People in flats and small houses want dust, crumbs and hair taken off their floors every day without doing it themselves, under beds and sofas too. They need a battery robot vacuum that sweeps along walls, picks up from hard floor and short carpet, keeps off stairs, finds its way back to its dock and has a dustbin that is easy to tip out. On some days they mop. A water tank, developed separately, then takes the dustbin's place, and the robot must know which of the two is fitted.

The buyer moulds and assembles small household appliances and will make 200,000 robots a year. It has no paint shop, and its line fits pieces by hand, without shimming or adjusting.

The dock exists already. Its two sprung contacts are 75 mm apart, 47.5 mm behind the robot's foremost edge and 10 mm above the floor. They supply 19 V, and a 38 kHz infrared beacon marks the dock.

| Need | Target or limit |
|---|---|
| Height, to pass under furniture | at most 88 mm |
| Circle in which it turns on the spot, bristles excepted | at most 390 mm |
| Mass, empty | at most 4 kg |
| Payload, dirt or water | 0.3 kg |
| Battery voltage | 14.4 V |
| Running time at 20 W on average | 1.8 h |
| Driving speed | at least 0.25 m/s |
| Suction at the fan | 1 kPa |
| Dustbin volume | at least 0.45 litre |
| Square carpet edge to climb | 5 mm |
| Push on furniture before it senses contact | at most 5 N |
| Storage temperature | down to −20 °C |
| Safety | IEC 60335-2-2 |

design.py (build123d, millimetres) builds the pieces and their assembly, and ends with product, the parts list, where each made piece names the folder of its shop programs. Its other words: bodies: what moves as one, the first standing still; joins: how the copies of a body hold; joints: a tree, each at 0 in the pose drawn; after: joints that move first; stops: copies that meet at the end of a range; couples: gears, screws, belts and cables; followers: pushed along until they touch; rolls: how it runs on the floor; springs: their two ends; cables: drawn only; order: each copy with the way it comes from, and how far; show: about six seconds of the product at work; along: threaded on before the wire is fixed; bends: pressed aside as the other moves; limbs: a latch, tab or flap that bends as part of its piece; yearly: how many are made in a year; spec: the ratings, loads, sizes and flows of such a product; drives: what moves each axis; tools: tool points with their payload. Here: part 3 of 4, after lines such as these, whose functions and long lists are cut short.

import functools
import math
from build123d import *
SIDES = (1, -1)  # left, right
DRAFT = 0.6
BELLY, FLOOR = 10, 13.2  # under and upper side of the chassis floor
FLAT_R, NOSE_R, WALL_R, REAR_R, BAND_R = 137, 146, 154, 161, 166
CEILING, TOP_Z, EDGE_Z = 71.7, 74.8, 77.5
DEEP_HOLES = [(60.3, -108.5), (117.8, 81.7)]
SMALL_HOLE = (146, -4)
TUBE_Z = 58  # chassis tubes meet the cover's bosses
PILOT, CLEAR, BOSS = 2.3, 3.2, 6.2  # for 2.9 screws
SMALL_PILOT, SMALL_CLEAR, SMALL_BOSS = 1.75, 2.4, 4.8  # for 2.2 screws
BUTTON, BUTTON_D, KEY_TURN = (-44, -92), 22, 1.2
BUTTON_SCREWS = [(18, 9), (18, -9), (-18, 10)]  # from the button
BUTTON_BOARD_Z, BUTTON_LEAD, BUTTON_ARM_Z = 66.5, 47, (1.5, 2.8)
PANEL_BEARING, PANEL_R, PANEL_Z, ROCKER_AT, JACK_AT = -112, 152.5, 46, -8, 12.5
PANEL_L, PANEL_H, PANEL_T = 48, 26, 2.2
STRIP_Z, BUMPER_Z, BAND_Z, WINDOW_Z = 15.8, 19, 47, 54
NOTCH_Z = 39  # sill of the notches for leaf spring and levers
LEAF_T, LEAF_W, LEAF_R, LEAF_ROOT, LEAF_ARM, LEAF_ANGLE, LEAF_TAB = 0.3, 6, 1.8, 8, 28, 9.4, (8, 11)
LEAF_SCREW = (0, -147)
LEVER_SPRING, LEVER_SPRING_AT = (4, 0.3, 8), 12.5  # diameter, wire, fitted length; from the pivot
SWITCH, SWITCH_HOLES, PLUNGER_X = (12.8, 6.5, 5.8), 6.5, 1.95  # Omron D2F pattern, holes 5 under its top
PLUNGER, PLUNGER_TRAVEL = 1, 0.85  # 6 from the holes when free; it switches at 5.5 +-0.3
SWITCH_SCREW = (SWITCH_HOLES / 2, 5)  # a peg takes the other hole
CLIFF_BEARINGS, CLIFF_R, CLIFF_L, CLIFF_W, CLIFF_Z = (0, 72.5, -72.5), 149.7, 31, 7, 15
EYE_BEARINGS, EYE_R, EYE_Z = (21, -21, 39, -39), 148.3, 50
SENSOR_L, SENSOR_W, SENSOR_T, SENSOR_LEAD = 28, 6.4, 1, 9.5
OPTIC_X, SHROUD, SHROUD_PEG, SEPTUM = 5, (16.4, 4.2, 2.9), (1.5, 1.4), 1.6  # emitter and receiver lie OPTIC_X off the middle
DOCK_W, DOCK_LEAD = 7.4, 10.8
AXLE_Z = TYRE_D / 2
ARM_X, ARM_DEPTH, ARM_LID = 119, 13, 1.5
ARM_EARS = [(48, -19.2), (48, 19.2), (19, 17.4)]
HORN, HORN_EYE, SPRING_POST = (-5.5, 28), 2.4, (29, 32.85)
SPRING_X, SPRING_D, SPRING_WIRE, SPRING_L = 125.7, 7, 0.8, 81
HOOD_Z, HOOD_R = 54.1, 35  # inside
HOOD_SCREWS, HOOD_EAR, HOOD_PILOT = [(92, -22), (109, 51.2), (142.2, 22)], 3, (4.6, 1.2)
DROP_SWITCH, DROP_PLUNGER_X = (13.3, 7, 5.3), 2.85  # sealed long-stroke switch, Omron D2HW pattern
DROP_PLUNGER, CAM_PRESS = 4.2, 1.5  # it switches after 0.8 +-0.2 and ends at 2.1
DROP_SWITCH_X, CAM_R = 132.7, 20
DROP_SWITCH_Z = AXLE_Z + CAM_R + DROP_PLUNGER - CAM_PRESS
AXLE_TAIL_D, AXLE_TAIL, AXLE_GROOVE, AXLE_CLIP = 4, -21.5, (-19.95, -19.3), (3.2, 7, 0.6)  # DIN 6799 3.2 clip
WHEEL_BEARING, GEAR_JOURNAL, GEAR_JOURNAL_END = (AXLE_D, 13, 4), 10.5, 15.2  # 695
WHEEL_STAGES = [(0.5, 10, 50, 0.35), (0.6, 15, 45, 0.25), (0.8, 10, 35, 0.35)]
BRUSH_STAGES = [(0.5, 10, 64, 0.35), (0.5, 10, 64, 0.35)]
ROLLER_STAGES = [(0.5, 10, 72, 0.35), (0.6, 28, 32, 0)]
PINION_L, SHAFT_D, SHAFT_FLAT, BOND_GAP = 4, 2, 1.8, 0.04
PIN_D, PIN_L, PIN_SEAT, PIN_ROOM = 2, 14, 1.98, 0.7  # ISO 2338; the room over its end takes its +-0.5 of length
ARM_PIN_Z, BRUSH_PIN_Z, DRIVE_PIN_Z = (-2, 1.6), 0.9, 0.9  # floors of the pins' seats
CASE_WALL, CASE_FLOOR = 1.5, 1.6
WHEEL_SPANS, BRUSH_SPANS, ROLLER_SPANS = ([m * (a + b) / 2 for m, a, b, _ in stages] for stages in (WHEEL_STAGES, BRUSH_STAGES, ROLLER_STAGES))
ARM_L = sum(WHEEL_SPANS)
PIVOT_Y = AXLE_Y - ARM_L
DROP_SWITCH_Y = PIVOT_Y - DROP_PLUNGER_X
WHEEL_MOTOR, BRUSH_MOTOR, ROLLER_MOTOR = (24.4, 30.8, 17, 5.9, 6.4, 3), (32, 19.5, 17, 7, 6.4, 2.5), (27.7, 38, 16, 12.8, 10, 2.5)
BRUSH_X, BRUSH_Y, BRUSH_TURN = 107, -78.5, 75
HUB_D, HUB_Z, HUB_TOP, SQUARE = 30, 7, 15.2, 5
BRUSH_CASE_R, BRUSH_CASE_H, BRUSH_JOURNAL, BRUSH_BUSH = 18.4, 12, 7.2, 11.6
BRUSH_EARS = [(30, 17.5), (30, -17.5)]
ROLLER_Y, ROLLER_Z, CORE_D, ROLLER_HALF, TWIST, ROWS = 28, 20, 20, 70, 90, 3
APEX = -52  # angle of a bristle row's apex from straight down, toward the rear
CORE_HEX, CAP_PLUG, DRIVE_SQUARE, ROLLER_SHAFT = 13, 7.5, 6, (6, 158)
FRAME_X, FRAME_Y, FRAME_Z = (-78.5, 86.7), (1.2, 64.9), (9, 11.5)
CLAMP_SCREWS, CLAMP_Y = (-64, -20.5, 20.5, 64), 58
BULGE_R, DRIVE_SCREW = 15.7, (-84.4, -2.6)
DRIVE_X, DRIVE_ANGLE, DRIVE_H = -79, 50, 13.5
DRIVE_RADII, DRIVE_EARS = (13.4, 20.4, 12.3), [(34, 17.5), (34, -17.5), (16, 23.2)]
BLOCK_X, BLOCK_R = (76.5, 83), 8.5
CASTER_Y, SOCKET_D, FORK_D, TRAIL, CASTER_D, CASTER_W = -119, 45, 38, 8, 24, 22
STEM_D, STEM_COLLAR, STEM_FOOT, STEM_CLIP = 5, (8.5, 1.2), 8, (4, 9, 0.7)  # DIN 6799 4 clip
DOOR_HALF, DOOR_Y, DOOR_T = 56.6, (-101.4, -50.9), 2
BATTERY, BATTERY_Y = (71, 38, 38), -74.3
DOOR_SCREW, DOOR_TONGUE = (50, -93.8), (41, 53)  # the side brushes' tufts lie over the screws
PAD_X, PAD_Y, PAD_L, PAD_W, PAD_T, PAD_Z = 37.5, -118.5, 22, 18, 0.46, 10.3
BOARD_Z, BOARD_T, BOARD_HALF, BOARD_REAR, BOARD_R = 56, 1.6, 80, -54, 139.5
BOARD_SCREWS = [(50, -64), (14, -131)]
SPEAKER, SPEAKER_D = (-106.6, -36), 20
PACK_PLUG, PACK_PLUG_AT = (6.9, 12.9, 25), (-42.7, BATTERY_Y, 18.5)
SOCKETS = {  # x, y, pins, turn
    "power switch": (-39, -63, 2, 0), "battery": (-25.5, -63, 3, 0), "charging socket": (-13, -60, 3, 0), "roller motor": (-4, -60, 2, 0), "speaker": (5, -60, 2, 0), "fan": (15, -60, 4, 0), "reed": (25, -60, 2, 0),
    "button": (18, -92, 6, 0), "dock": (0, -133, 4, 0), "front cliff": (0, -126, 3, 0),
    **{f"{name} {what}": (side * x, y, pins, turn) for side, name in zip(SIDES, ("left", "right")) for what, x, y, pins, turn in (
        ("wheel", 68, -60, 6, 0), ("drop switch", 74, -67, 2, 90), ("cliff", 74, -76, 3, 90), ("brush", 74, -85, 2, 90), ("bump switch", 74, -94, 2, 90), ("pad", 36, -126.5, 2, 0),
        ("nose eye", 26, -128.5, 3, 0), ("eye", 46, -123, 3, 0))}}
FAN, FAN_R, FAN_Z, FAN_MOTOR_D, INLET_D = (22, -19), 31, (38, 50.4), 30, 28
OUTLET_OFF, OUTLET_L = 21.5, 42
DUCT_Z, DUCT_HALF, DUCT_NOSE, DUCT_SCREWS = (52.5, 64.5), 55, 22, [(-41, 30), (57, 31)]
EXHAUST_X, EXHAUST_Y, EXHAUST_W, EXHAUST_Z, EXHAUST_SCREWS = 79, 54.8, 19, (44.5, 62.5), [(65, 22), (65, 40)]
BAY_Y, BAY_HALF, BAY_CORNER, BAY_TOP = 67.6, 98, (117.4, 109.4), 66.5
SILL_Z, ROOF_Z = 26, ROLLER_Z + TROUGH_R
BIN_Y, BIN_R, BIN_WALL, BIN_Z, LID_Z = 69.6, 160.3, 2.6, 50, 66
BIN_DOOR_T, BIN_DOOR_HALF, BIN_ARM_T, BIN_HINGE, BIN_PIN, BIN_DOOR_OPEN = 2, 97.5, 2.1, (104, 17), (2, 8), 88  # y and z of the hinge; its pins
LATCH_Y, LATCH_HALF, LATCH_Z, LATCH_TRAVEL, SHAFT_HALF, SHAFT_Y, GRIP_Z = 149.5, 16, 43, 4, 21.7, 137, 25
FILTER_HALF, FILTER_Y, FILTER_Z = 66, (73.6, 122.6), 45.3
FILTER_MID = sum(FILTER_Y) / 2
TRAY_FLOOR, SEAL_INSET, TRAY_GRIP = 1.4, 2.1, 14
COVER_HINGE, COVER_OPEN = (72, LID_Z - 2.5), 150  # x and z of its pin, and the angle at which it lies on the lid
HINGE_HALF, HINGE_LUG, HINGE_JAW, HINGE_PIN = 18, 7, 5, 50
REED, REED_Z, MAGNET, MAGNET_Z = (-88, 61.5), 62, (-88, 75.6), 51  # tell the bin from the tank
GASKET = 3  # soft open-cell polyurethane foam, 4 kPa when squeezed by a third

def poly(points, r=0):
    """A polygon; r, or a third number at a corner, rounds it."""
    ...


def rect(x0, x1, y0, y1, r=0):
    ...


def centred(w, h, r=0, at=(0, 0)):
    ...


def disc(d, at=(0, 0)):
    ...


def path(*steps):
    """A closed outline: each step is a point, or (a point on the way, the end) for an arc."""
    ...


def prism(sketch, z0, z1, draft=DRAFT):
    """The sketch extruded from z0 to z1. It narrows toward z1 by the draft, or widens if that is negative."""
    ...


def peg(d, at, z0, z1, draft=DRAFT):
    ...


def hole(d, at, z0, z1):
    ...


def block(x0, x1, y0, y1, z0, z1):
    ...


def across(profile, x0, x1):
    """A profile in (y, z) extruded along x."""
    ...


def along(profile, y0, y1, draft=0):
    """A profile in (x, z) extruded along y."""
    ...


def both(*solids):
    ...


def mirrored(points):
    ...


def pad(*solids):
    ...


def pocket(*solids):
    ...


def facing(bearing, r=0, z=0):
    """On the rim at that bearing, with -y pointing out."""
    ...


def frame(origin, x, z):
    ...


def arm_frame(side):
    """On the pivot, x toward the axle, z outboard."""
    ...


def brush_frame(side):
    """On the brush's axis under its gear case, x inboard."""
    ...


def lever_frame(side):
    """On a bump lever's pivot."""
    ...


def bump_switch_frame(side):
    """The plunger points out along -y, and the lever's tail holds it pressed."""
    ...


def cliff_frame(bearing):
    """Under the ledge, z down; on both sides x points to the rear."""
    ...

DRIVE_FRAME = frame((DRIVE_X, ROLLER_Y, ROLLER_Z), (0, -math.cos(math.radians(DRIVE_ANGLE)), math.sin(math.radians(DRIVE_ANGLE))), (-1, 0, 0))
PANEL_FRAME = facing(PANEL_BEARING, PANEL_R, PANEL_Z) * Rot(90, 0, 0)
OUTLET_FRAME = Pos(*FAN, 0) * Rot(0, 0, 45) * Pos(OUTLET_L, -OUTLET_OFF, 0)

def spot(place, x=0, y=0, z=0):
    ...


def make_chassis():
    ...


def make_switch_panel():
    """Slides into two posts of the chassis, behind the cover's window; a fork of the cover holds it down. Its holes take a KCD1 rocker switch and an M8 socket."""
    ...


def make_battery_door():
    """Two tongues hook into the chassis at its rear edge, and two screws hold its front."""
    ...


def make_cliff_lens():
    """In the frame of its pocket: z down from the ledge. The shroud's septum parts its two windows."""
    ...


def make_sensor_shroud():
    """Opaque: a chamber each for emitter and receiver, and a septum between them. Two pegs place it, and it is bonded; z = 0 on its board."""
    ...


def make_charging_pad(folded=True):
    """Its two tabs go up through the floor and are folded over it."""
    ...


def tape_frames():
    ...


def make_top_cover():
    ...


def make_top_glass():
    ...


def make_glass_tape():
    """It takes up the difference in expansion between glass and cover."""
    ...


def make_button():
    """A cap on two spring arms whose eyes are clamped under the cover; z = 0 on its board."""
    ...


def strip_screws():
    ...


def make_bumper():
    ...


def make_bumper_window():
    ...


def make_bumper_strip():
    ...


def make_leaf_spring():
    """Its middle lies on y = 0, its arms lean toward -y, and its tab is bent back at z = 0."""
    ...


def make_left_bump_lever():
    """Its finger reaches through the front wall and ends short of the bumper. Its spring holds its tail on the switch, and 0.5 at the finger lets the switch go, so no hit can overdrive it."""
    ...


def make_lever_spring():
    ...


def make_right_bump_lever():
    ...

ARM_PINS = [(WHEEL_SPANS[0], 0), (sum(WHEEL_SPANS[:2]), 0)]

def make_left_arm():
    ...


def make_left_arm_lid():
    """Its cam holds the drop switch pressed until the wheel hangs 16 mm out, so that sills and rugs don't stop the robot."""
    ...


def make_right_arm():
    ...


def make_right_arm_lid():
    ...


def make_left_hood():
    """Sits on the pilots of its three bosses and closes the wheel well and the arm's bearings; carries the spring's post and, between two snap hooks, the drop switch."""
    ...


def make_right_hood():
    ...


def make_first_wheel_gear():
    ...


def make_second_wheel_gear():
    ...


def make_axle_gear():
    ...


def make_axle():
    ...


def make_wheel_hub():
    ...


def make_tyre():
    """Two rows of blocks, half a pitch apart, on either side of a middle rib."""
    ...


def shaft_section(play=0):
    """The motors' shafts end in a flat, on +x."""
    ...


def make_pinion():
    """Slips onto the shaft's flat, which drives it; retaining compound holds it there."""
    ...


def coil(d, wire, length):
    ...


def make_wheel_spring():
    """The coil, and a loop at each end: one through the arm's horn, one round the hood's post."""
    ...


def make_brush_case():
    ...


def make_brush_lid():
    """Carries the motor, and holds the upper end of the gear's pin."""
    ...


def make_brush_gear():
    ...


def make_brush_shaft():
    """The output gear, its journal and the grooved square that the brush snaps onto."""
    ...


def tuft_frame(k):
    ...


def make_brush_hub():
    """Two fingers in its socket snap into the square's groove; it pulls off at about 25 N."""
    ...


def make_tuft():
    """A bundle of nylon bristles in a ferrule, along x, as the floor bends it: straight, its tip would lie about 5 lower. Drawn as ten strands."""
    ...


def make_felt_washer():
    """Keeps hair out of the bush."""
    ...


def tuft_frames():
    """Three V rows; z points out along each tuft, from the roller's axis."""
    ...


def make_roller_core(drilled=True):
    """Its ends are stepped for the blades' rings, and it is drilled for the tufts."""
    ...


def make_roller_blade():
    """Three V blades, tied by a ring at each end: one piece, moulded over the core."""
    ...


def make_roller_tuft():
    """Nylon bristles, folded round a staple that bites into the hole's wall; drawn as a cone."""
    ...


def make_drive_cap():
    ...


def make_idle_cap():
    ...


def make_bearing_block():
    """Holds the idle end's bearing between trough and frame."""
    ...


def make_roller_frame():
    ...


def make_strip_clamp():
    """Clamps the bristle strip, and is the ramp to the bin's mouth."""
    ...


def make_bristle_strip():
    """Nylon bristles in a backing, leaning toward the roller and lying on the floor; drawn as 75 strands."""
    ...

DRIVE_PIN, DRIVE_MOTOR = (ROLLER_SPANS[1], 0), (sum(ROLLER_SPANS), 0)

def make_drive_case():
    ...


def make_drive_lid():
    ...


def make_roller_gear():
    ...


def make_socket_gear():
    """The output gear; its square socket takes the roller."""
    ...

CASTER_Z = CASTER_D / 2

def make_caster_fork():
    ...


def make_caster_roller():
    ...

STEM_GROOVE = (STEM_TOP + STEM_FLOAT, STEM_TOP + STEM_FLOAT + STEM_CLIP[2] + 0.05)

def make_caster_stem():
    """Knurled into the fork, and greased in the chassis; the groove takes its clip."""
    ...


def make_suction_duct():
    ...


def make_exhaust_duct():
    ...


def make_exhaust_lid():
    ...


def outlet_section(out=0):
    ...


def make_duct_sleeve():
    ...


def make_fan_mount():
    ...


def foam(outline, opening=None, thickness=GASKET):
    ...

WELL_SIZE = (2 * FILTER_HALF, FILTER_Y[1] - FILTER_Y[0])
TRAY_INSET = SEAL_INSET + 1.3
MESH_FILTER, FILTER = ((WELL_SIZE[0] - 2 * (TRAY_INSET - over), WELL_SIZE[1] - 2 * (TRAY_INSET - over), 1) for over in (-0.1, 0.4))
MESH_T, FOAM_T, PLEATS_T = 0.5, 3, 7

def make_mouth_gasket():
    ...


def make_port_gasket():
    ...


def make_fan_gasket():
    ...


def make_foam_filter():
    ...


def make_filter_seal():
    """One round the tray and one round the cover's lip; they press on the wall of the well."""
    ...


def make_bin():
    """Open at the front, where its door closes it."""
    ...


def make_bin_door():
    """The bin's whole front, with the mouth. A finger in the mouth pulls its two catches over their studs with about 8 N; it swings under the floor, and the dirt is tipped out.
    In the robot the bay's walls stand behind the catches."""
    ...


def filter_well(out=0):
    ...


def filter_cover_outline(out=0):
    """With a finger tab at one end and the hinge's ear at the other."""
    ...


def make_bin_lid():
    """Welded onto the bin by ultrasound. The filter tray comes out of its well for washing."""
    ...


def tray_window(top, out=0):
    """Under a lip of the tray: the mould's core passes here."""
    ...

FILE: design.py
def make_filter_tray():
    """Carries the three filters on a grid; fingers lift it by the lips on its tall ends, under which the filters are tucked."""
    under, stack = FILTER_Z - TRAY_FLOOR, FILTER_Z + MESH_T + FOAM_T + PLEATS_T
    bars, reach = (TRAY_INSET + 1 - FILTER_HALF, -43, 0, 43, FILTER_HALF - TRAY_INSET - 1), WELL_SIZE[1] / 2 - TRAY_INSET - 2
    wall, top = FILTER_HALF - TRAY_INSET, LID_Z - 5
    lip = poly([(wall, FILTER_Z), (wall + 0.6, FILTER_Z), (wall + 0.6, top), (wall - 0.3, top), (wall - 1.5, top + 2.6), (wall - 4, top + 2.6), (wall - 4, top + 1.3), (wall - 2.3, top + 1.3),
                (wall - 0.15, top - 3)])
    with BuildPart() as part:
        with BuildSketch(Plane.XY.offset(under)):
            add(filter_well(-0.35))
        extrude(amount=TRAY_FLOOR)
        pad(prism(filter_well(-SEAL_INSET), FILTER_Z, LID_Z - 5))
        pocket(prism(filter_well(-TRAY_INSET), FILTER_Z, LID_Z, -DRAFT), block(8 - FILTER_HALF, FILTER_HALF - 8, 60, 140, stack, LID_Z),
               *(block(a + 1, b - 1, FILTER_MID + s, FILTER_MID + s * reach, 40, FILTER_Z) for a, b in zip(bars, bars[1:]) for s in SIDES), *both(tray_window(FILTER_Z)))
        pad(*both(along(lip, FILTER_MID - TRAY_GRIP, FILTER_MID + TRAY_GRIP)))
    return part.part


def hinge_bore(y0, y1):
    return along(disc(3.15, COVER_HINGE), y0, y1)


def make_filter_cover():
    """Hinged at one end. The seal round its lip holds it shut with about 6 N, suction adds to that, and its legs hold the filters down.
    Forced past its stop, it lifts its pin out of the lid's jaws at a little over 2 N, half of what its ear bears; the pin snaps back in."""
    z, stack, leg = LID_Z - 1.6, FILTER_Z + MESH_T + FOAM_T + PLEATS_T, FILTER_HALF - TRAY_INSET - 12
    lug = disc(5, COVER_HINGE) + poly([(68.6, LID_Z), (68.6, z - 0.4), (COVER_HINGE[0] - 1.8, COVER_HINGE[1] - 1), COVER_HINGE, (COVER_HINGE[0], LID_Z)])
    with BuildPart() as part:
        with BuildSketch(Plane.XY.offset(z)):
            add(filter_cover_outline())
        extrude(amount=1.6)
        pad(prism(filter_well(-SEAL_INSET) - filter_well(-SEAL_INSET - 1.2), z - GASKET, z, 0), *both(prism(rect(leg - 1.4, leg, FILTER_Y[0] + 8, FILTER_Y[1] - 8), z, stack)),
            *(along(lug, FILTER_MID + s * (HINGE_HALF - HINGE_LUG), FILTER_MID + s * HINGE_HALF) for s in SIDES))
        pocket(hinge_bore(*FILTER_Y))
    return part.part


LATCH_FRAME = frame((0, LATCH_Y, 0), (-1, 0, 0), (0, 1, 0))
LATCH_SPRING = (8, 0.6, LATCH_Z - GRIP_Z - BIN_WALL)  # diameter, wire, fitted length


def make_bin_latch():
    """A thumb in its pocket presses it down. The barb's back leans, so that it starts to rise behind the catch with the bin still 0.9 out. Its y is up, and its z points to the rear."""
    top, face = LID_Z - 2, rect(-LATCH_HALF, LATCH_HALF, LATCH_Z, LID_Z - 2, 1.5)
    barb = poly([(top - 1, 1), (top + 1.5, 1), (top + 5.5, 5.5), (top + 5.5, 6.6), (top + 3, 7.35), (top - 1, 7.35)])
    with BuildPart() as part:
        pad(prism(face, 0, -7.5), prism(face, 0, 12) & LATCH_FRAME.inverse() * hole(2 * BIN_R, (0, 0), 0, 80), across(barb, -11, 11),
            block(-19.3, 19.3, LATCH_Z, LATCH_Z + 12, -0.95, 0.95), prism(centred(6.4, 9, 1, (0, LATCH_Z)), -1.1, 1.1, 0))
        pocket(prism(rect(2.4 - LATCH_HALF, LATCH_HALF - 2.4, LATCH_Z + 3, top - 2.2, 1.5), 12, -5.5, 1), *(block(x - 2.7, x + 2.7, top, top + 2.4, 4, 8) for x in (-6.9, 0, 6.9)))
    return part.part


def make_latch_spring():
    return coil(*LATCH_SPRING)


# Boards

def make_main_board(pegs=True):
    with BuildPart() as part:
        with BuildSketch():
            add(rect(-BOARD_HALF, BOARD_HALF, -150, BOARD_REAR, 3) & disc(2 * BOARD_R))
            with Locations(*mirrored(BOARD_SCREWS)):
                Circle(CLEAR / 2, mode=Mode.SUBTRACT)
            with Locations(*mirrored(DEEP_HOLES[:1])):
                Circle(TUBE_HOLE / 2, mode=Mode.SUBTRACT)
            if pegs:  # of the two Micro-Fit sockets
                with Locations(*((x, y + 4.32) for x, y, *_ in (SOCKETS["battery"], SOCKETS["power switch"]))):
                    Circle(1.5, mode=Mode.SUBTRACT)
        extrude(amount=BOARD_T)
    return part.part


TUBE_HOLE = 11
BUTTON_BOARD = [(-23, -7), (-8, -15), (50, -15), (50, 15), (-23, 15)]  # from the button


def make_button_board():
    with BuildPart() as part:
        with BuildSketch():
            add(poly(BUTTON_BOARD, 2))
            with Locations(*BUTTON_SCREWS):
                Circle(SMALL_CLEAR / 2, mode=Mode.SUBTRACT)
        extrude(amount=BOARD_T)
    return part.part


def make_sensor_board():
    with BuildPart() as part:
        with BuildSketch():
            RectangleRounded(SENSOR_L, SENSOR_W, 1.5)
            with Locations((SHROUD_PEG[0], 0), (-SHROUD_PEG[0], 0)):
                Circle(SHROUD_PEG[1] / 2, mode=Mode.SUBTRACT)
        extrude(amount=SENSOR_T)
    return part.part


def make_dock_board():
    with BuildPart() as part:
        with BuildSketch():
            RectangleRounded(SENSOR_L, DOCK_W, 1.5)
        extrude(amount=SENSOR_T)
    return part.part


# Bought parts

def make_tapping_screw(d, length):
    head, high = 1.9 * d, 0.83 * d
    with BuildPart() as part:
        with BuildSketch(Plane.XZ):
            Polygon((0, -length), (0.1 * d, -length), (d / 2, 0.8 * d - length), (d / 2, 0), (head / 2, 0), (head / 2, 0.58 * high), (0.33 * head, high), (0, high), align=None)
        revolve(axis=Axis.Z)
        with BuildSketch(Plane.XY.offset(high)):
            Rectangle(d, 0.22 * d)
            Rectangle(0.22 * d, d)
        extrude(amount=-0.55 * high, mode=Mode.SUBTRACT)
    return part.part


def make_motor_screw(d, head, high):
    """5 long; it goes in with thread locker."""
    with BuildPart() as part:
        with BuildSketch(Plane.XZ):
            Polygon((0, -5), (0.38 * d, -5), (d / 2, 0.12 * d - 5), (d / 2, 0), (head / 2, 0), (head / 2, 0.45 * high), (0.29 * head, high), (0, high), align=None)
        revolve(axis=Axis.Z)
    return part.part


def make_pin(d, length):
    with BuildPart() as part:
        Cylinder(d / 2, length, align=(Align.CENTER, Align.CENTER, Align.MIN))
        chamfer(part.edges().filter_by(GeomType.CIRCLE), min(d / 10, 0.2))
    return part.part


def make_bearing_ring(bore, outside, width, outer):
    wall = (outside - bore) * 0.16
    return coil(outside, (outside - bore) / 2 - wall - 0.1, width) if outer else coil(bore + 2 * wall, wall, width)


def make_clip(groove, outside, thickness):
    with BuildPart() as part:
        with BuildSketch():
            Circle(outside / 2)
            Circle(groove / 2, mode=Mode.SUBTRACT)
            with Locations((2.5, 0)):
                Rectangle(5, 0.84 * groove, mode=Mode.SUBTRACT)
        extrude(amount=thickness)
    return part.part


def make_motor(motor, encoder=False):
    """The can, with its face on z = 0 and its terminals or plug at the tail."""
    d, length, screws, _, boss, thread = motor
    with BuildPart() as part:
        Cylinder(d / 2, length, align=(Align.CENTER, Align.CENTER, Align.MAX))
        fillet(part.edges().filter_by(GeomType.CIRCLE), 0.8)
        pad(hole(boss, (0, 0), -length - 1.5, 1.4))
        if encoder:
            pad(hole(d - 1, (0, 0), -length - 3, -length - 1.4), block(6.5, 10, -5, 5, -length - 8, -length - 2))
        else:
            pad(*(block(-1.4, 1.4, s * d / 3 - 0.3, s * d / 3 + 0.3, -length - 3, 1 - length) for s in SIDES))
        pocket(hole(SHAFT_D + 0.04, (0, 0), -length - 4, 2), hole(d - 6, (0, 0), 4 - length, -4.5), *(hole(thread, (0, s * screws / 2), -4, 0) for s in SIDES))
    return part.part


def make_rotor(motor, encoder=False):
    d, length, _, shaft, *_ = motor
    with BuildPart() as part:
        pad(hole(SHAFT_D, (0, 0), -length - (6 if encoder else 2), shaft - PINION_L), hole(d - 7, (0, 0), 7.5 - length, -4.6), hole(5, (0, 0), 4.1 - length, -5),
            prism(shaft_section(), shaft - PINION_L, shaft, 0))
        if encoder:
            pad(hole(11, (0, 0), -length - 6, -length - 3.5))
    return part.part


def make_blower():
    """Volute, outlet and motor of the bought fan, about its axis."""
    z0, z1 = FAN_Z
    turn = Rot(0, 0, 45) * Pos(0, -OUTLET_OFF, 0)
    low = lambda w: rect(w - EXHAUST_W / 2, EXHAUST_W / 2 - w - 0.01, z0 + w, z1 - w)
    snout = lambda w: turn * Solid.make_loft([Plane.YZ.offset(x).location * f.outer_wire() for x, f in ((0.5, low(w)), (23, low(w)), (OUTLET_L - 5, outlet_section(-w)), (OUTLET_L + w, outlet_section(-w)))], True)
    with BuildPart() as part:
        pad(hole(2 * FAN_R + 0.4, (0, 0), z0, z1), snout(0), hole(FAN_MOTOR_D, (0, 0), FLOOR + 3, z0))
        pocket(hole(2 * FAN_R - 2.6, (0, 0), z0 + 1.5, z1 - 1.5), snout(1.5), hole(INLET_D - 1, (0, 0), z1 - 2, z1), hole(3.04, (0, 0), 20, z0 + 2))
    return part.part

def make_impeller():
    z0, z1 = FAN_Z
    vane = path((10, 0), ((16.5, 4.5), (20, 13)), (20.8, 12.6), ((17.3, 4), (10.3, -0.8)))
    with BuildPart() as part:
        pad(hole(49, (0, 0), z0 + 1.8, z0 + 2.8), hole(3, (0, 0), 20.2, z0 + 2), peg(10, (0, 0), z0 + 2, z0 + 7, 30), *(Rot(0, 0, 40 * k) * prism(vane, z0 + 2, z1 - 2, 0) for k in range(9)))
    return part.part


def switch_body(size):
    """Its top lies on y = 0, its two lugs behind it."""
    length, high, wide = size
    return [block(-length / 2, length / 2, 0, high, -wide / 2, wide / 2), *(block(x - 0.45, x + 0.45, high, high + 3, -0.2, 0.2) for x in (-5, 5))]


def make_microswitch():
    with BuildPart() as part:
        pad(*switch_body(SWITCH))
        pocket(along(disc(1.64, (PLUNGER_X, 0)), 0, 3.4), *(hole(2.05, (s * SWITCH_HOLES / 2, 5), -3, 3) for s in SIDES))
    return part.part


def make_drop_switch():
    with BuildPart() as part:
        pad(*switch_body(DROP_SWITCH), along(disc(2.8, (DROP_PLUNGER_X, 0)), -2, 0))
        pocket(along(disc(1.64, (DROP_PLUNGER_X, 0)), -2, 4.4))
    return part.part


def make_plunger(proud):
    """It points toward -y."""
    with BuildPart() as part:
        pad(along(disc(1.6), -proud, 2))
        fillet(part.edges().sort_by(Axis.Y)[0], 0.6)
    return part.part


def make_battery():
    """Four 18650 cells, two by two, in a shrink sleeve."""
    with BuildPart() as part:
        with BuildSketch(Plane.YZ):
            RectangleRounded(*BATTERY[1:], 9)
        extrude(amount=BATTERY[0] / 2, both=True)
    return part.part


def make_battery_plug():
    """The pack's plug and the harness's socket, mated. They sit in a slot beside the pack, and are drawn out and parted once the door is off."""
    with BuildPart() as part:
        with BuildSketch():
            RectangleRounded(*PACK_PLUG[:2], 0.6)
        extrude(amount=PACK_PLUG[2])
    return part.part


def make_speaker():
    with BuildPart() as part:
        with BuildSketch(Plane.XZ):
            Polygon((0, 0.6), (4, 1.4), (8.5, 0), (SPEAKER_D / 2, 0), (SPEAKER_D / 2, 3), (5.5, 3), (5.5, 5), (0, 5), align=None)
        revolve(axis=Axis.Z)
    return part.part


def make_rocker():
    with BuildPart() as part:
        pad(block(-10.5, 10.5, -7.5, 7.5, 0, 2), block(-9.5, 9.5, -6.35, 6.35, -11, 0), along(poly([(-7.85, 2), (7.85, 2), (8.3, 5.1), (0, 3.2), (-8.3, 3.1)]), -5, 5),
            *(block(s * 3.5 - 0.4, s * 3.5 + 0.4, -2.4, 2.4, -17.1, -11) for s in SIDES), *both(along(poly([(9, -8), (9.5, -8), (10.1, -PANEL_T - 0.05), (9, -PANEL_T - 0.05)]), -2.5, 2.5)))
    return part.part


def make_jack():
    with BuildPart() as part:
        with BuildSketch(Plane.XZ):
            Polygon((0, -13), (3.25, -13), (3.25, -8), (4, -8), (4, 0), (5, 0), (5, 2), (2.85, 2), (2.85, -7), (1, -7), (1, 1), (0, 1), align=None)
        revolve(axis=Axis.Z)
    return part.part


def make_jack_nut():
    with BuildPart() as part:
        with BuildSketch():
            RegularPolygon(6.5, 6, major_radius=False)
            Circle(4, mode=Mode.SUBTRACT)
        extrude(amount=4)
    return part.part


def make_mesh_filter():
    return foam(centred(*MESH_FILTER), thickness=MESH_T)


def make_pleated_filter():
    """Pleated paper in a felt frame."""
    w, h, _ = FILTER
    zigzag = [(-w / 2 + 2 + k * (w - 4) / 40, 0.5 + (k % 2) * (PLEATS_T - 1.8)) for k in range(41)]
    with BuildPart() as part:
        pad(prism(centred(*FILTER) - centred(w - 5, h - 5, 1), 0, PLEATS_T, 0), along(poly(zigzag + [(x, z + 0.8) for x, z in reversed(zigzag)]), 2 - h / 2, h / 2 - 2))
    return part.part


# Where the copies lie

def meshed(stages, output):
    """The turn of each shaft from the motor on, so that all teeth mesh. Each driven wheel lies toward +x of its pinion, or toward -x where a stage's way is 180."""
    turns = [output]
    for (_, small, big, _), way in reversed(stages):
        turns.insert(0, way + (way + 180 + 180 / big - turns[0]) * big / small)
    return turns


def down(x, y, z):
    """A screw that goes in from above."""
    return Pos(x, y, z)


def up(x, y, z):
    return Pos(x, y, z) * Rot(180, 0, 0)


FLIP = Rot(180, 0, 0)
ARMS = [arm_frame(s) for s in SIDES]
AXLES = [arm * Pos(ARM_L, 0, 0) for arm in ARMS]
WHEEL_TURNS = meshed([(stage, 0) for stage in WHEEL_STAGES], 0)
BRUSHES = [brush_frame(s) for s in SIDES]
HUBS = [Pos(s * BRUSH_X, BRUSH_Y, 0) * Rot(0, 0, 90 - s * (90 - BRUSH_TURN)) for s in SIDES]
BRUSH_TURNS = [meshed(list(zip(BRUSH_STAGES, (0, 180))), s * (BRUSH_TURN - 180)) for s in SIDES]
BRUSH_MOTORS = [place * Pos(0, 0, BRUSH_CASE_H + 2) * FLIP for place in BRUSHES]
ROLLER = frame((0, ROLLER_Y, ROLLER_Z), (0, 0, -1), (1, 0, 0)) * Rot(0, 0, APEX)
ROLLER_TURNS = meshed([(stage, 180) for stage in ROLLER_STAGES], -90 - DRIVE_ANGLE - APEX)
ROLLER_MOTOR_AT = DRIVE_FRAME * Pos(*DRIVE_MOTOR, 0)
BLOCK_AT = frame((BLOCK_X[0], ROLLER_Y, ROLLER_Z), (0, 1, 0), (1, 0, 0))
DROP_SWITCHES = [frame((s * DROP_SWITCH_X, DROP_SWITCH_Y, DROP_SWITCH_Z), (0, 1, 0), (1, 0, 0)) for s in SIDES]
SWITCHES = [bump_switch_frame(s) for s in SIDES]
EYES = [facing(b, EYE_R, EYE_Z) * Rot(90, 0, 0) * Rot(0, 0, 180 * (b < 0)) for b in EYE_BEARINGS]
DOCK_AT = facing(0, EYE_R, EYE_Z + (DOCK_W - SENSOR_W) / 2) * Rot(90, 0, 0)
CLIFFS = [cliff_frame(b) for b in CLIFF_BEARINGS]
SPRING_ENDS = [[(s * SPRING_X, PIVOT_Y + HORN[0] + 0.25 + k * SPRING_L, AXLE_Z + HORN[1]) for k in (0, 1)] for s in SIDES]
LEVER_SPRING_ENDS = [[spot(lever_frame(s), s * LEVER_SPRING_AT, 1.5 + k * LEVER_SPRING[2], 1.5) for k in (0, 1)] for s in SIDES]
LEAF_AT = Pos(0, -WALL_R - 0.4, NOTCH_Z + 0.5 - 0.2)
LEAF_TIP = (LEAF_ROOT + LEAF_ARM * math.cos(math.radians(LEAF_ANGLE)), -WALL_R - 0.4 - LEAF_ARM * math.sin(math.radians(LEAF_ANGLE)), NOTCH_Z - 6)
FILTER_AT = Pos(0, FILTER_MID, FILTER_Z)
BUTTON_BOARD_AT = Pos(*BUTTON, BUTTON_BOARD_Z)
ON_BAY_WALL = lambda z: frame((0, BAY_Y, z), (-1, 0, 0), (0, 1, 0))

SCREWS = {  # TAPPING 2.9x9.5
    "hoods": [down(*at, AXLE_Z + HOOD_EAR) for at in mirrored(HOOD_SCREWS)],
    "drive": [up(*DRIVE_SCREW, 13)],
    "suction": [down(*at, DUCT_Z[0] + 2) for at in DUCT_SCREWS],
    "exhaust": [down(*at, EXHAUST_Z[1] + 1.6) for at in EXHAUST_SCREWS],
    "leaf": [down(*LEAF_SCREW, NOTCH_Z + 0.5 + LEAF_T)],
    "board": [down(*at, BOARD_Z + BOARD_T) for at in mirrored(BOARD_SCREWS)],
    "cover": [up(*at, TUBE_Z - 2.5) for at in mirrored(DEEP_HOLES)]}
SMALL_SCREWS = {  # TAPPING 2.2x9.5
    "left arm": [ARMS[0] * Pos(x, y, ARM_DEPTH + ARM_LID) for x, y in ARM_EARS],
    "right arm": [ARMS[1] * Pos(x, -y, ARM_DEPTH + ARM_LID) for x, y in ARM_EARS],
    "drive": [DRIVE_FRAME * Pos(*at, 0) * FLIP for at in DRIVE_EARS],
    "cover": [up(*at, TUBE_Z - 2.5) for at in mirrored([SMALL_HOLE])],
    "strip": [up(*at, STRIP_Z + 1.9) for at in strip_screws()],
    "clamp": [up(x, CLAMP_Y, FRAME_Z[0] + 1.4) for x in CLAMP_SCREWS],
    "door": [up(*at, BELLY + 1.9) for at in mirrored([DOOR_SCREW])]}
MOTOR_SCREWS = {  # ISO7045 M2.5x5
    name: [place * Pos(0, s * motor[2] / 2, wall) for s in SIDES]
    for name, place, motor, wall in (("left brush", BRUSH_MOTORS[0], BRUSH_MOTOR, 2), ("right brush", BRUSH_MOTORS[1], BRUSH_MOTOR, 2), ("drive", ROLLER_MOTOR_AT, ROLLER_MOTOR, CASE_FLOOR))}


def all_of(table):
    return [place for places in table.values() for place in places]


if __name__ == "__main__":
    screw, small_screw, short_screw, long_screw, switch_screw = (make_tapping_screw(*size) for size in ((2.9, 9.5), (2.2, 9.5), (2.2, 6.5), (2.9, 22), (2, 10)))
    motor_screw, wheel_motor_screw, axle_clip, filter_seal = make_motor_screw(2.5, 5, 2.1), make_motor_screw(3, 5.6, 2.4), make_clip(*AXLE_CLIP), make_filter_seal()
    pin, pinion, sensor, lens, charging_pad = make_pin(PIN_D, PIN_L), make_pinion(), make_sensor_board(), make_cliff_lens(), make_charging_pad()
    wheel_motor, wheel_rotor, brush_motor, brush_rotor = make_motor(WHEEL_MOTOR, True), make_rotor(WHEEL_MOTOR, True), make_motor(BRUSH_MOTOR), make_rotor(BRUSH_MOTOR)
    first_gear, second_gear, axle_gear, axle, wheel_hub, tyre = make_first_wheel_gear(), make_second_wheel_gear(), make_axle_gear(), make_axle(), make_wheel_hub(), make_tyre()
    wheel_spring, outer_695, inner_695 = make_wheel_spring(), make_bearing_ring(*WHEEL_BEARING, True), make_bearing_ring(*WHEEL_BEARING, False)
    brush_case, brush_lid, brush_gear, brush_shaft, brush_hub, tuft, felt = make_brush_case(), make_brush_lid(), make_brush_gear(), make_brush_shaft(), make_brush_hub(), make_tuft(), make_felt_washer()
    microswitch, plunger, drop_switch, drop_plunger, lever_spring = make_microswitch(), make_plunger(PLUNGER), make_drop_switch(), make_plunger(DROP_PLUNGER), make_lever_spring()
    roller_tuft, shroud, tape, bin_pin = make_roller_tuft(), make_sensor_shroud(), make_glass_tape(), make_pin(*BIN_PIN)
    assembly = Compound(children=[
        Location() * make_chassis(),  # Chassis-1
        Location() * make_top_cover(),  # Top cover-1
        Pos(0, 0, TOP_Z) * make_top_glass(),  # Top glass-1
        *[place * tape for place in tape_frames()],  # Glass tape
        BUTTON_BOARD_AT * Pos(0, 0, BOARD_T) * make_button(),  # Button-1
        BUTTON_BOARD_AT * make_button_board(),  # Button board-1
        Pos(0, 0, BOARD_Z) * make_main_board(),  # Main board-1
        Pos(0, BATTERY_Y, BELLY + DOOR_T + BATTERY[2] / 2) * make_battery(),  # Battery-1
        Pos(*PACK_PLUG_AT) * make_battery_plug(),  # Battery plug-1
        Location() * make_battery_door(),  # Battery door-1
        *[Pos(s * PAD_X, PAD_Y, PAD_Z - PAD_T) * charging_pad for s in SIDES],  # Charging pad
        *[place * sensor for place in CLIFFS + EYES],  # Sensor board
        *[place * Pos(0, 0, SENSOR_T) * shroud for place in CLIFFS + EYES],  # Sensor shroud
        DOCK_AT * make_dock_board(),  # Dock board-1
        *[place * lens for place in CLIFFS],  # Cliff lens
        Pos(*SPEAKER, HOOD_Z + 1.8) * make_speaker(),  # Speaker-1
        PANEL_FRAME * make_switch_panel(),  # Switch panel-1
        PANEL_FRAME * Pos(ROCKER_AT, 0, 0) * make_rocker(),  # Power switch-1
        PANEL_FRAME * Pos(JACK_AT, 0, 0) * make_jack(),  # Charging socket-1
        PANEL_FRAME * Pos(JACK_AT, 0, -PANEL_T - 4) * make_jack_nut(),  # Socket nut-1
        Location() * make_bumper(),  # Bumper-1
        Location() * make_bumper_window(),  # Bumper window-1
        Location() * make_bumper_strip(),  # Bumper strip-1
        LEAF_AT * make_leaf_spring(),  # Leaf spring-1
        lever_frame(1) * make_left_bump_lever(),  # Left bump lever-1
        lever_frame(-1) * make_right_bump_lever(),  # Right bump lever-1
        *[frame(ends[0], (0, 0, 1), Vector(ends[1]) - Vector(ends[0])) * lever_spring for ends in LEVER_SPRING_ENDS],  # Lever spring
        *[place * microswitch for place in SWITCHES],  # Microswitch
        *[place * Pos(PLUNGER_X, PLUNGER_TRAVEL, 0) * plunger for place in SWITCHES],  # Microswitch plunger
        *[place * drop_switch for place in DROP_SWITCHES],  # Drop switch
        *[place * Pos(DROP_PLUNGER_X, CAM_PRESS, 0) * drop_plunger for place in DROP_SWITCHES],  # Drop switch plunger
        Location() * make_left_hood(),  # Left hood-1
        Location() * make_right_hood(),  # Right hood-1
        ARMS[0] * make_left_arm(),  # Left arm-1
        ARMS[1] * make_right_arm(),  # Right arm-1
        ARMS[0] * make_left_arm_lid(),  # Left arm lid-1
        ARMS[1] * make_right_arm_lid(),  # Right arm lid-1
        *[arm * wheel_motor for arm in ARMS],  # Wheel motor
        *[arm * Rot(0, 0, WHEEL_TURNS[0]) * wheel_rotor for arm in ARMS],  # Wheel rotor
        *[arm * Pos(0, 0, 1.9) * Rot(0, 0, WHEEL_TURNS[0]) * pinion for arm in ARMS],  # Pinion
        *[arm * Pos(*at, z) * pin for arm in ARMS for at, z in zip(ARM_PINS, ARM_PIN_Z)],  # Gear pin
        *[arm * Pos(*ARM_PINS[0], 0) * Rot(0, 0, WHEEL_TURNS[1]) * first_gear for arm in ARMS],  # First wheel gear
        *[arm * Pos(*ARM_PINS[1], 0) * Rot(0, 0, WHEEL_TURNS[2]) * second_gear for arm in ARMS],  # Second wheel gear
        *[place * axle_gear for place in AXLES],  # Axle gear
        *[place * axle for place in AXLES],  # Axle
        *[place * outer_695 for place in AXLES],  # Wheel bearing outer
        *[place * inner_695 for place in AXLES],  # Wheel bearing inner
        *[place * wheel_hub for place in AXLES],  # Wheel hub
        *[place * tyre for place in AXLES],  # Tyre
        *[place * Pos(0, 0, AXLE_GROOVE[0]) * axle_clip for place in AXLES],  # Axle clip
        *[frame(ends[0], (1, 0, 0), (0, 1, 0)) * wheel_spring for ends in SPRING_ENDS],  # Wheel spring
        *[place * brush_case for place in BRUSHES],  # Brush case
        *[place * brush_lid for place in BRUSHES],  # Brush lid
        *[place * brush_motor for place in BRUSH_MOTORS],  # Brush motor
        *[place * Rot(0, 0, -turns[0]) * brush_rotor for place, turns in zip(BRUSH_MOTORS, BRUSH_TURNS)],  # Brush rotor
        *[place * Pos(0, 0, 7) * Rot(0, 0, turns[0]) * pinion for place, turns in zip(BRUSHES, BRUSH_TURNS)],  # Pinion
        *[place * Pos(BRUSH_SPANS[1], 0, BRUSH_PIN_Z) * pin for place in BRUSHES],  # Gear pin
        *[place * Pos(BRUSH_SPANS[1], 0, 0) * Rot(0, 0, turns[1]) * brush_gear for place, turns in zip(BRUSHES, BRUSH_TURNS)],  # Brush gear
        *[place * Rot(0, 0, turns[2]) * brush_shaft for place, turns in zip(BRUSHES, BRUSH_TURNS)],  # Brush shaft
        *[place * Pos(0, 0, HUB_TOP) * felt for place in HUBS],  # Felt washer
        *[place * brush_hub for place in HUBS],  # Brush hub
        *[place * tuft_frame(k) * tuft for place in HUBS for k in range(3)],  # Bristle tuft
        *[place * Pos(*at, BRUSH_CASE_H + 2) * long_screw for place in BRUSHES for at in BRUSH_EARS],  # Long screw
        DRIVE_FRAME * make_drive_case(),  # Drive case-1
        DRIVE_FRAME * make_drive_lid(),  # Drive lid-1
        ROLLER_MOTOR_AT * make_motor(ROLLER_MOTOR),  # Roller motor-1
        ROLLER_MOTOR_AT * Rot(0, 0, ROLLER_TURNS[0]) * make_rotor(ROLLER_MOTOR),  # Roller rotor-1
        ROLLER_MOTOR_AT * Pos(0, 0, ROLLER_MOTOR[3] - PINION_L) * Rot(0, 0, ROLLER_TURNS[0]) * pinion,  # Pinion-5
        DRIVE_FRAME * Pos(*DRIVE_PIN, DRIVE_PIN_Z) * pin,  # Gear pin-7
        DRIVE_FRAME * Pos(*DRIVE_PIN, 0) * Rot(0, 0, ROLLER_TURNS[1]) * make_roller_gear(),  # Roller gear-1
        DRIVE_FRAME * Rot(0, 0, ROLLER_TURNS[2]) * make_socket_gear(),  # Socket gear-1
        DRIVE_FRAME * make_bearing_ring(12, 21, 5, True),  # Drive bearing outer-1
        DRIVE_FRAME * make_bearing_ring(12, 21, 5, False),  # Drive bearing inner-1
        ROLLER * make_roller_core(),  # Roller core-1
        ROLLER * make_roller_blade(),  # Roller blade-1
        *[ROLLER * place * roller_tuft for place in tuft_frames()],  # Roller tuft
        ROLLER * FLIP * Pos(0, 0, ROLLER_HALF) * make_drive_cap(),  # Drive cap-1
        ROLLER * Pos(0, 0, ROLLER_HALF) * make_idle_cap(),  # Idle cap-1
        BLOCK_AT * Pos(0, 0, 5.5 - ROLLER_SHAFT[1]) * make_pin(*ROLLER_SHAFT),  # Roller shaft-1
        BLOCK_AT * make_bearing_ring(6, 13, 5, True),  # Idle bearing outer-1
        BLOCK_AT * make_bearing_ring(6, 13, 5, False),  # Idle bearing inner-1
        BLOCK_AT * make_bearing_block(),  # Bearing block-1
        Location() * make_roller_frame(),  # Roller frame-1
        Location() * make_bristle_strip(),  # Bristle strip-1
        Location() * make_strip_clamp(),  # Strip clamp-1
        Pos(0, CASTER_Y, 0) * make_caster_fork(),  # Caster fork-1
        Pos(0, CASTER_Y, 0) * make_caster_stem(),  # Caster stem-1
        Pos(0, CASTER_Y, STEM_GROOVE[0]) * make_clip(*STEM_CLIP),  # Caster clip-1
        frame((-15, CASTER_Y + TRAIL, CASTER_Z), (0, 1, 0), (1, 0, 0)) * make_pin(3, 30),  # Caster axle-1
        frame((0, CASTER_Y + TRAIL, CASTER_Z), (0, 1, 0), (1, 0, 0)) * make_caster_roller(),  # Caster roller-1
        Pos(*FAN, FLOOR) * make_fan_mount(),  # Fan mount-1
        Pos(*FAN, 0) * make_blower(),  # Blower-1
        Pos(*FAN, 0) * make_impeller(),  # Impeller-1
        Pos(*FAN, FAN_Z[1]) * make_fan_gasket(),  # Fan gasket-1
        Location() * make_suction_duct(),  # Suction duct-1
        OUTLET_FRAME * Plane.YZ.location * make_duct_sleeve(),  # Duct sleeve-1
        Location() * make_exhaust_duct(),  # Exhaust duct-1
        Location() * make_exhaust_lid(),  # Exhaust lid-1
        ON_BAY_WALL((SILL_Z + ROOF_Z) / 2) * make_mouth_gasket(),  # Mouth gasket-1
        ON_BAY_WALL(sum(DUCT_Z) / 2) * make_port_gasket(),  # Port gasket-1
        Location() * make_bin(),  # Bin-1
        Location() * make_bin_lid(),  # Bin lid-1
        Location() * make_bin_door(),  # Bin door-1
        *[frame((s * BIN_DOOR_HALF, *BIN_HINGE), (0, 1, 0), (-s, 0, 0)) * bin_pin for s in SIDES],  # Bin door pin
        Location() * make_filter_tray(),  # Filter tray-1
        *[Pos(0, FILTER_MID, z) * filter_seal for z in (FILTER_Z, LID_Z - 1.6 - GASKET)],  # Filter seal
        FILTER_AT * make_mesh_filter(),  # Mesh filter-1
        FILTER_AT * Pos(0, 0, MESH_T) * make_foam_filter(),  # Foam filter-1
        FILTER_AT * Pos(0, 0, MESH_T + FOAM_T) * make_pleated_filter(),  # Pleated filter-1
        Pos(*MAGNET, MAGNET_Z) * make_pin(6, 3),  # Magnet-1
        Pos(*REED, REED_Z - 19) * make_pin(4, 19),  # Reed switch-1
        Location() * make_filter_cover(),  # Filter cover-1
        frame((COVER_HINGE[0], FILTER_MID - HINGE_PIN / 2, COVER_HINGE[1]), (1, 0, 0), (0, 1, 0)) * make_pin(3, HINGE_PIN),  # Hinge pin-1
        LATCH_FRAME * make_bin_latch(),  # Bin latch-1
        Pos(0, LATCH_Y, GRIP_Z + BIN_WALL) * make_latch_spring(),  # Latch spring-1
        *[place * screw for place in all_of(SCREWS)],  # Screw
        *[place * small_screw for place in all_of(SMALL_SCREWS)],  # Small screw
        *[BUTTON_BOARD_AT * up(*at, 0) * short_screw for at in BUTTON_SCREWS],  # Short screw
        *[place * motor_screw for place in all_of(MOTOR_SCREWS)],  # Motor screw
        *[arm * Pos(0, s * WHEEL_MOTOR[2] / 2, CASE_FLOOR) * wheel_motor_screw for arm in ARMS for s in SIDES],  # Wheel motor screw
        *[place * Pos(*SWITCH_SCREW, SWITCH[2] / 2) * switch_screw for place in SWITCHES],  # Switch screw
    ])


# The product

def copies(name, *numbers):
    return [f"{name}-{n}" for n in numbers]


def screws(name, table, key):
    first = 1 + sum(len(table[k]) for k in list(table)[:list(table).index(key)])
    return copies(name, *range(first, first + len(table[key])))


def made(name, material, finish, **more):
    return {name: {"folder": name.lower().replace(" ", "_"), "material": material, "finish": finish, **more}}


def bought(name, what, finish=None, material=None, grams=None, **more):
    return {name: {"bought": what, **{k: v for k, v in (("finish", finish), ("material", material), ("grams", grams)) if v}, **more}}


def motor(name, what, size, grams):
    threads = [{"male": False, "d": size[5], "pitch": {2.5: 0.45, 3: 0.5}[size[5]], "from": [0, s * size[2] / 2, 0], "to": [0, s * size[2] / 2, -4]} for s in SIDES]
    return bought(f"{name} motor", what, "zinc steel", "steel", grams[0], threads=threads) | bought(f"{name} rotor", what, "steel", "steel", grams[1])


def hinge(name, on, at, axis, **more):
    return {"name": name, "type": "hinge", "on": on, "moves": name, "at": list(at), "axis": list(axis), **more}


def slide(name, on, at, axis, travel, **more):
    return {"name": name, "type": "slide", "on": on, "moves": name, "at": list(at), "axis": list(axis), "range": list(travel), **more}


def mesh(follows, drive, stage, between):
    return {"follows": follows, "drive": drive, "ratio": -stage[2] / stage[1], "between": between}


def put(names, way=None, travel=30, **more):
    return {"put": [names] if isinstance(names, str) else names, **({"from": list(way), "travel": travel} if way else {}), **more}


def way_of(place, x=0, y=0, z=0):
    return [round(b - a, 6) for a, b in zip(spot(place), spot(place, x, y, z))]


BLACK, DARK, GREY, LIGHT, WHITE = "#2f2f31 plastic", "#1d1d1f plastic", "#8a8a8c plastic", "#c4c3bf plastic", "#ecebe4 plastic"
ACETAL = "acetal (POM)"
UP, DOWN, REAR, FRONT, LEFT, RIGHT = (0, 0, 1), (0, 0, -1), (0, 1, 0), (0, -1, 0), (1, 0, 0), (-1, 0, 0)

pieces = {}

for entry in [
        made("Chassis", "PC-ABS V0", BLACK), made("Top cover", "PC-ABS V0", BLACK), made("Button", "PC", "#4a4a4e plastic"), made("Battery door", "PC-ABS V0", BLACK), made("Switch panel", "PC-ABS V0", BLACK),
        made("Bumper", "PC-ABS", BLACK), made("Bumper window", "PC", "#111114 plastic"), made("Bumper strip", "PC-ABS", "#3c3c3e plastic"), made("Cliff lens", "PC", "#141417 plastic"),
        made("Leaf spring", "stainless spring steel 301", "stainless steel", flexible=True), made("Left bump lever", ACETAL, DARK), made("Right bump lever", ACETAL, DARK),
        made("Charging pad", "brass C260", "nickel", set=True), made("Main board", "FR4", "black"), made("Button board", "FR4", "green"), made("Sensor board", "FR4", "green"),
        made("Dock board", "FR4", "green"), made("Sensor shroud", "ABS", DARK), made("Glass tape", "foam", "grey foam"),
        made("Left hood", "PC-ABS", DARK), made("Right hood", "PC-ABS", DARK), made("Left arm", "PA6-GF30", GREY), made("Right arm", "PA6-GF30", GREY),
        made("Left arm lid", "PA6-GF30", GREY), made("Right arm lid", "PA6-GF30", GREY), made("Pinion", "brass C360", "brass"),
        made("First wheel gear", ACETAL, WHITE), made("Second wheel gear", "PA6", WHITE), made("Axle gear", ACETAL, WHITE), made("Axle", "cold-heading steel C10C", "blackened steel"),
        made("Wheel hub", "PA6-GF30", "#48484a plastic"), made("Tyre", "rubber NR", "#98989a rubber"), made("Wheel spring", "spring steel", "zinc steel"),
        made("Brush case", "PA6", DARK), made("Brush lid", "PA6", DARK), made("Brush gear", "PA6", WHITE), made("Brush shaft", ACETAL, LIGHT),
        made("Brush hub", "PA6", GREY), made("Felt washer", "felt", "dark grey felt"),
        made("Drive case", "PA6-GF30", DARK), made("Drive lid", "PA6-GF30", DARK), made("Roller gear", "PA6", WHITE), made("Socket gear", ACETAL, WHITE),
        made("Roller core", "ABS", LIGHT), made("Roller blade", "TPE", "#39393b rubber"), made("Drive cap", "ABS", LIGHT), made("Idle cap", "ABS", LIGHT),
        made("Bearing block", ACETAL, GREY), made("Roller frame", "PC-ABS", "#38383a plastic"), made("Strip clamp", "ABS", BLACK),
        made("Caster fork", ACETAL, "#3a3a3c plastic"), made("Caster roller", "PA6", DARK), made("Caster stem", "cold-heading steel C10C", "zinc steel"),
        made("Fan mount", "rubber EPDM", "black rubber"), made("Duct sleeve", "rubber EPDM", "black rubber"), made("Suction duct", "ABS", LIGHT), made("Exhaust duct", "ABS", LIGHT), made("Exhaust lid", "ABS", LIGHT),
        made("Fan gasket", "foam", "black foam"), made("Mouth gasket", "rubber EPDM", "black rubber"), made("Port gasket", "rubber EPDM", "black rubber"), made("Foam filter", "foam", "grey foam"),
        made("Filter seal", "foam", "black foam"), made("Filter tray", "ABS", GREY),
        made("Bin", "PC", "#a3b1c6 clear plastic"), made("Bin door", "PC", "#8c9ab4 clear plastic"), made("Bin lid", "PC", "#7d8396 plastic"), made("Filter cover", "ABS", "#d5d5da plastic"), made("Bin latch", ACETAL, "#b4b6ba plastic"),
        made("Latch spring", "stainless steel 304", "stainless steel"), made("Lever spring", "stainless steel 304", "stainless steel"),
        motor("Wheel", "DC motor size 370, 14.4 V 3 W, 5000 rpm, 2 mm D shaft, with magnetic encoder", WHEEL_MOTOR, (40, 16)),
        motor("Brush", "DC motor size 500, 14.4 V 1.5 W, 5700 rpm, 2 mm D shaft", BRUSH_MOTOR, (33, 12)),
        motor("Roller", "DC motor size 385, 14.4 V 10 W, 10500 rpm, 2 mm D shaft", ROLLER_MOTOR, (52, 23)),
        bought("Blower", "brushless DC motor with blower, 14.4 V 15 W, 15000 rpm, speed input and signal", LIGHT, "PBT", 125),
        bought("Impeller", "brushless DC motor with blower, 14.4 V 15 W, 15000 rpm, speed input and signal", DARK, "PBT", 25),
        bought("Battery", "lithium-ion battery pack 4S 18650, 14.4 V 3200 mAh, with 8 A protection board and 10k thermistor on a third lead", "#2f6fc0 plastic", "lithium-ion cells", 210),
        bought("Battery plug", "in-line plug and socket Molex Micro-Fit 3.0, 3 pins, 8.5 A", DARK, "nylon", 2),
        bought("Top glass", "toughened glass disc 304 x 3.2, black on the back, with spots that pass light and infrared", "#0c0c0e paint", "glass", 577),
        bought("Microswitch", "subminiature microswitch D2F-01F, 30 V 0.1 A, 0.74 N", DARK, "PBT", 0.7), bought("Microswitch plunger", "subminiature microswitch D2F-01F, 30 V 0.1 A, 0.74 N", WHITE, "acetal", 0.05),
        bought("Drop switch", "sealed long-stroke microswitch D2HW, 30 V 0.1 A", DARK, "PBT", 0.7), bought("Drop switch plunger", "sealed long-stroke microswitch D2HW, 30 V 0.1 A", WHITE, "acetal", 0.05),
        bought("Speaker", "speaker 20 mm, 8 ohm 1 W", DARK, "steel", 3), bought("Power switch", "snap-in rocker switch KCD1 21 x 15, 250 V 6 A", DARK, "nylon", 4), bought("Charging socket", "JACK 5.5x2.1"), bought("Socket nut", "ISO4035 M8x1"),
        bought("Bristle tuft", "nylon bristle tuft 4.4 x 61", DARK, "nylon bristles", 0.7, flexible=True), bought("Roller tuft", "nylon bristle tuft 2.5 x 13.3 with its staple", "#232325 plastic", "nylon bristles", 0.06, flexible=True),
        bought("Bristle strip", "nylon strip brush 150 x 13", "#2a2a2c plastic", "nylon bristles", 4, flexible=True),
        bought("Mesh filter", "nylon mesh pre-filter 125 x 42", WHITE, "nylon mesh", 2, flexible=True), bought("Pleated filter", "pleated high-efficiency filter 126 x 43 x 7", WHITE, "felt and filter paper", 12),
        bought("Wheel bearing outer", "BEARING 695"), bought("Wheel bearing inner", "BEARING 695"), bought("Drive bearing outer", "BEARING 6801"), bought("Drive bearing inner", "BEARING 6801"),
        bought("Idle bearing outer", "BEARING 686"), bought("Idle bearing inner", "BEARING 686"),
        bought("Magnet", "MAGNET 6x3"), bought("Reed switch", "reed switch in a case 4 x 19, 30 V 0.1 A", DARK, "PBT", 0.5),
        bought("Gear pin", "ISO2338 2x14"), bought("Bin door pin", "knurled hinge pin 2 x 8, for plastics", "steel", "stainless steel"), bought("Roller shaft", "ground steel shaft 6 x 158", "steel", "steel"), bought("Caster axle", "ISO2338 3x30"), bought("Caster clip", "DIN6799 4"),
        bought("Axle clip", "DIN6799 3.2"), bought("Hinge pin", "stainless steel pin 3 x 50", "stainless steel", "stainless steel"),
        bought("Screw", "TAPPING 2.9x9.5", "blackened steel"), bought("Long screw", "TAPPING 2.9x22"), bought("Small screw", "TAPPING 2.2x9.5", "blackened steel"), bought("Short screw", "TAPPING 2.2x6.5"),
        bought("Switch screw", "TAPPING 2x10"), bought("Motor screw", "ISO7045 M2.5x5"), bought("Wheel motor screw", "ISO7045 M3x5")]:
    pieces |= entry

bodies, joints, joins, couples, stops, followers, springs, drives, bends, groups = {"frame": ["Chassis-1"]}, [], [], [], [], [], [], [], [], []
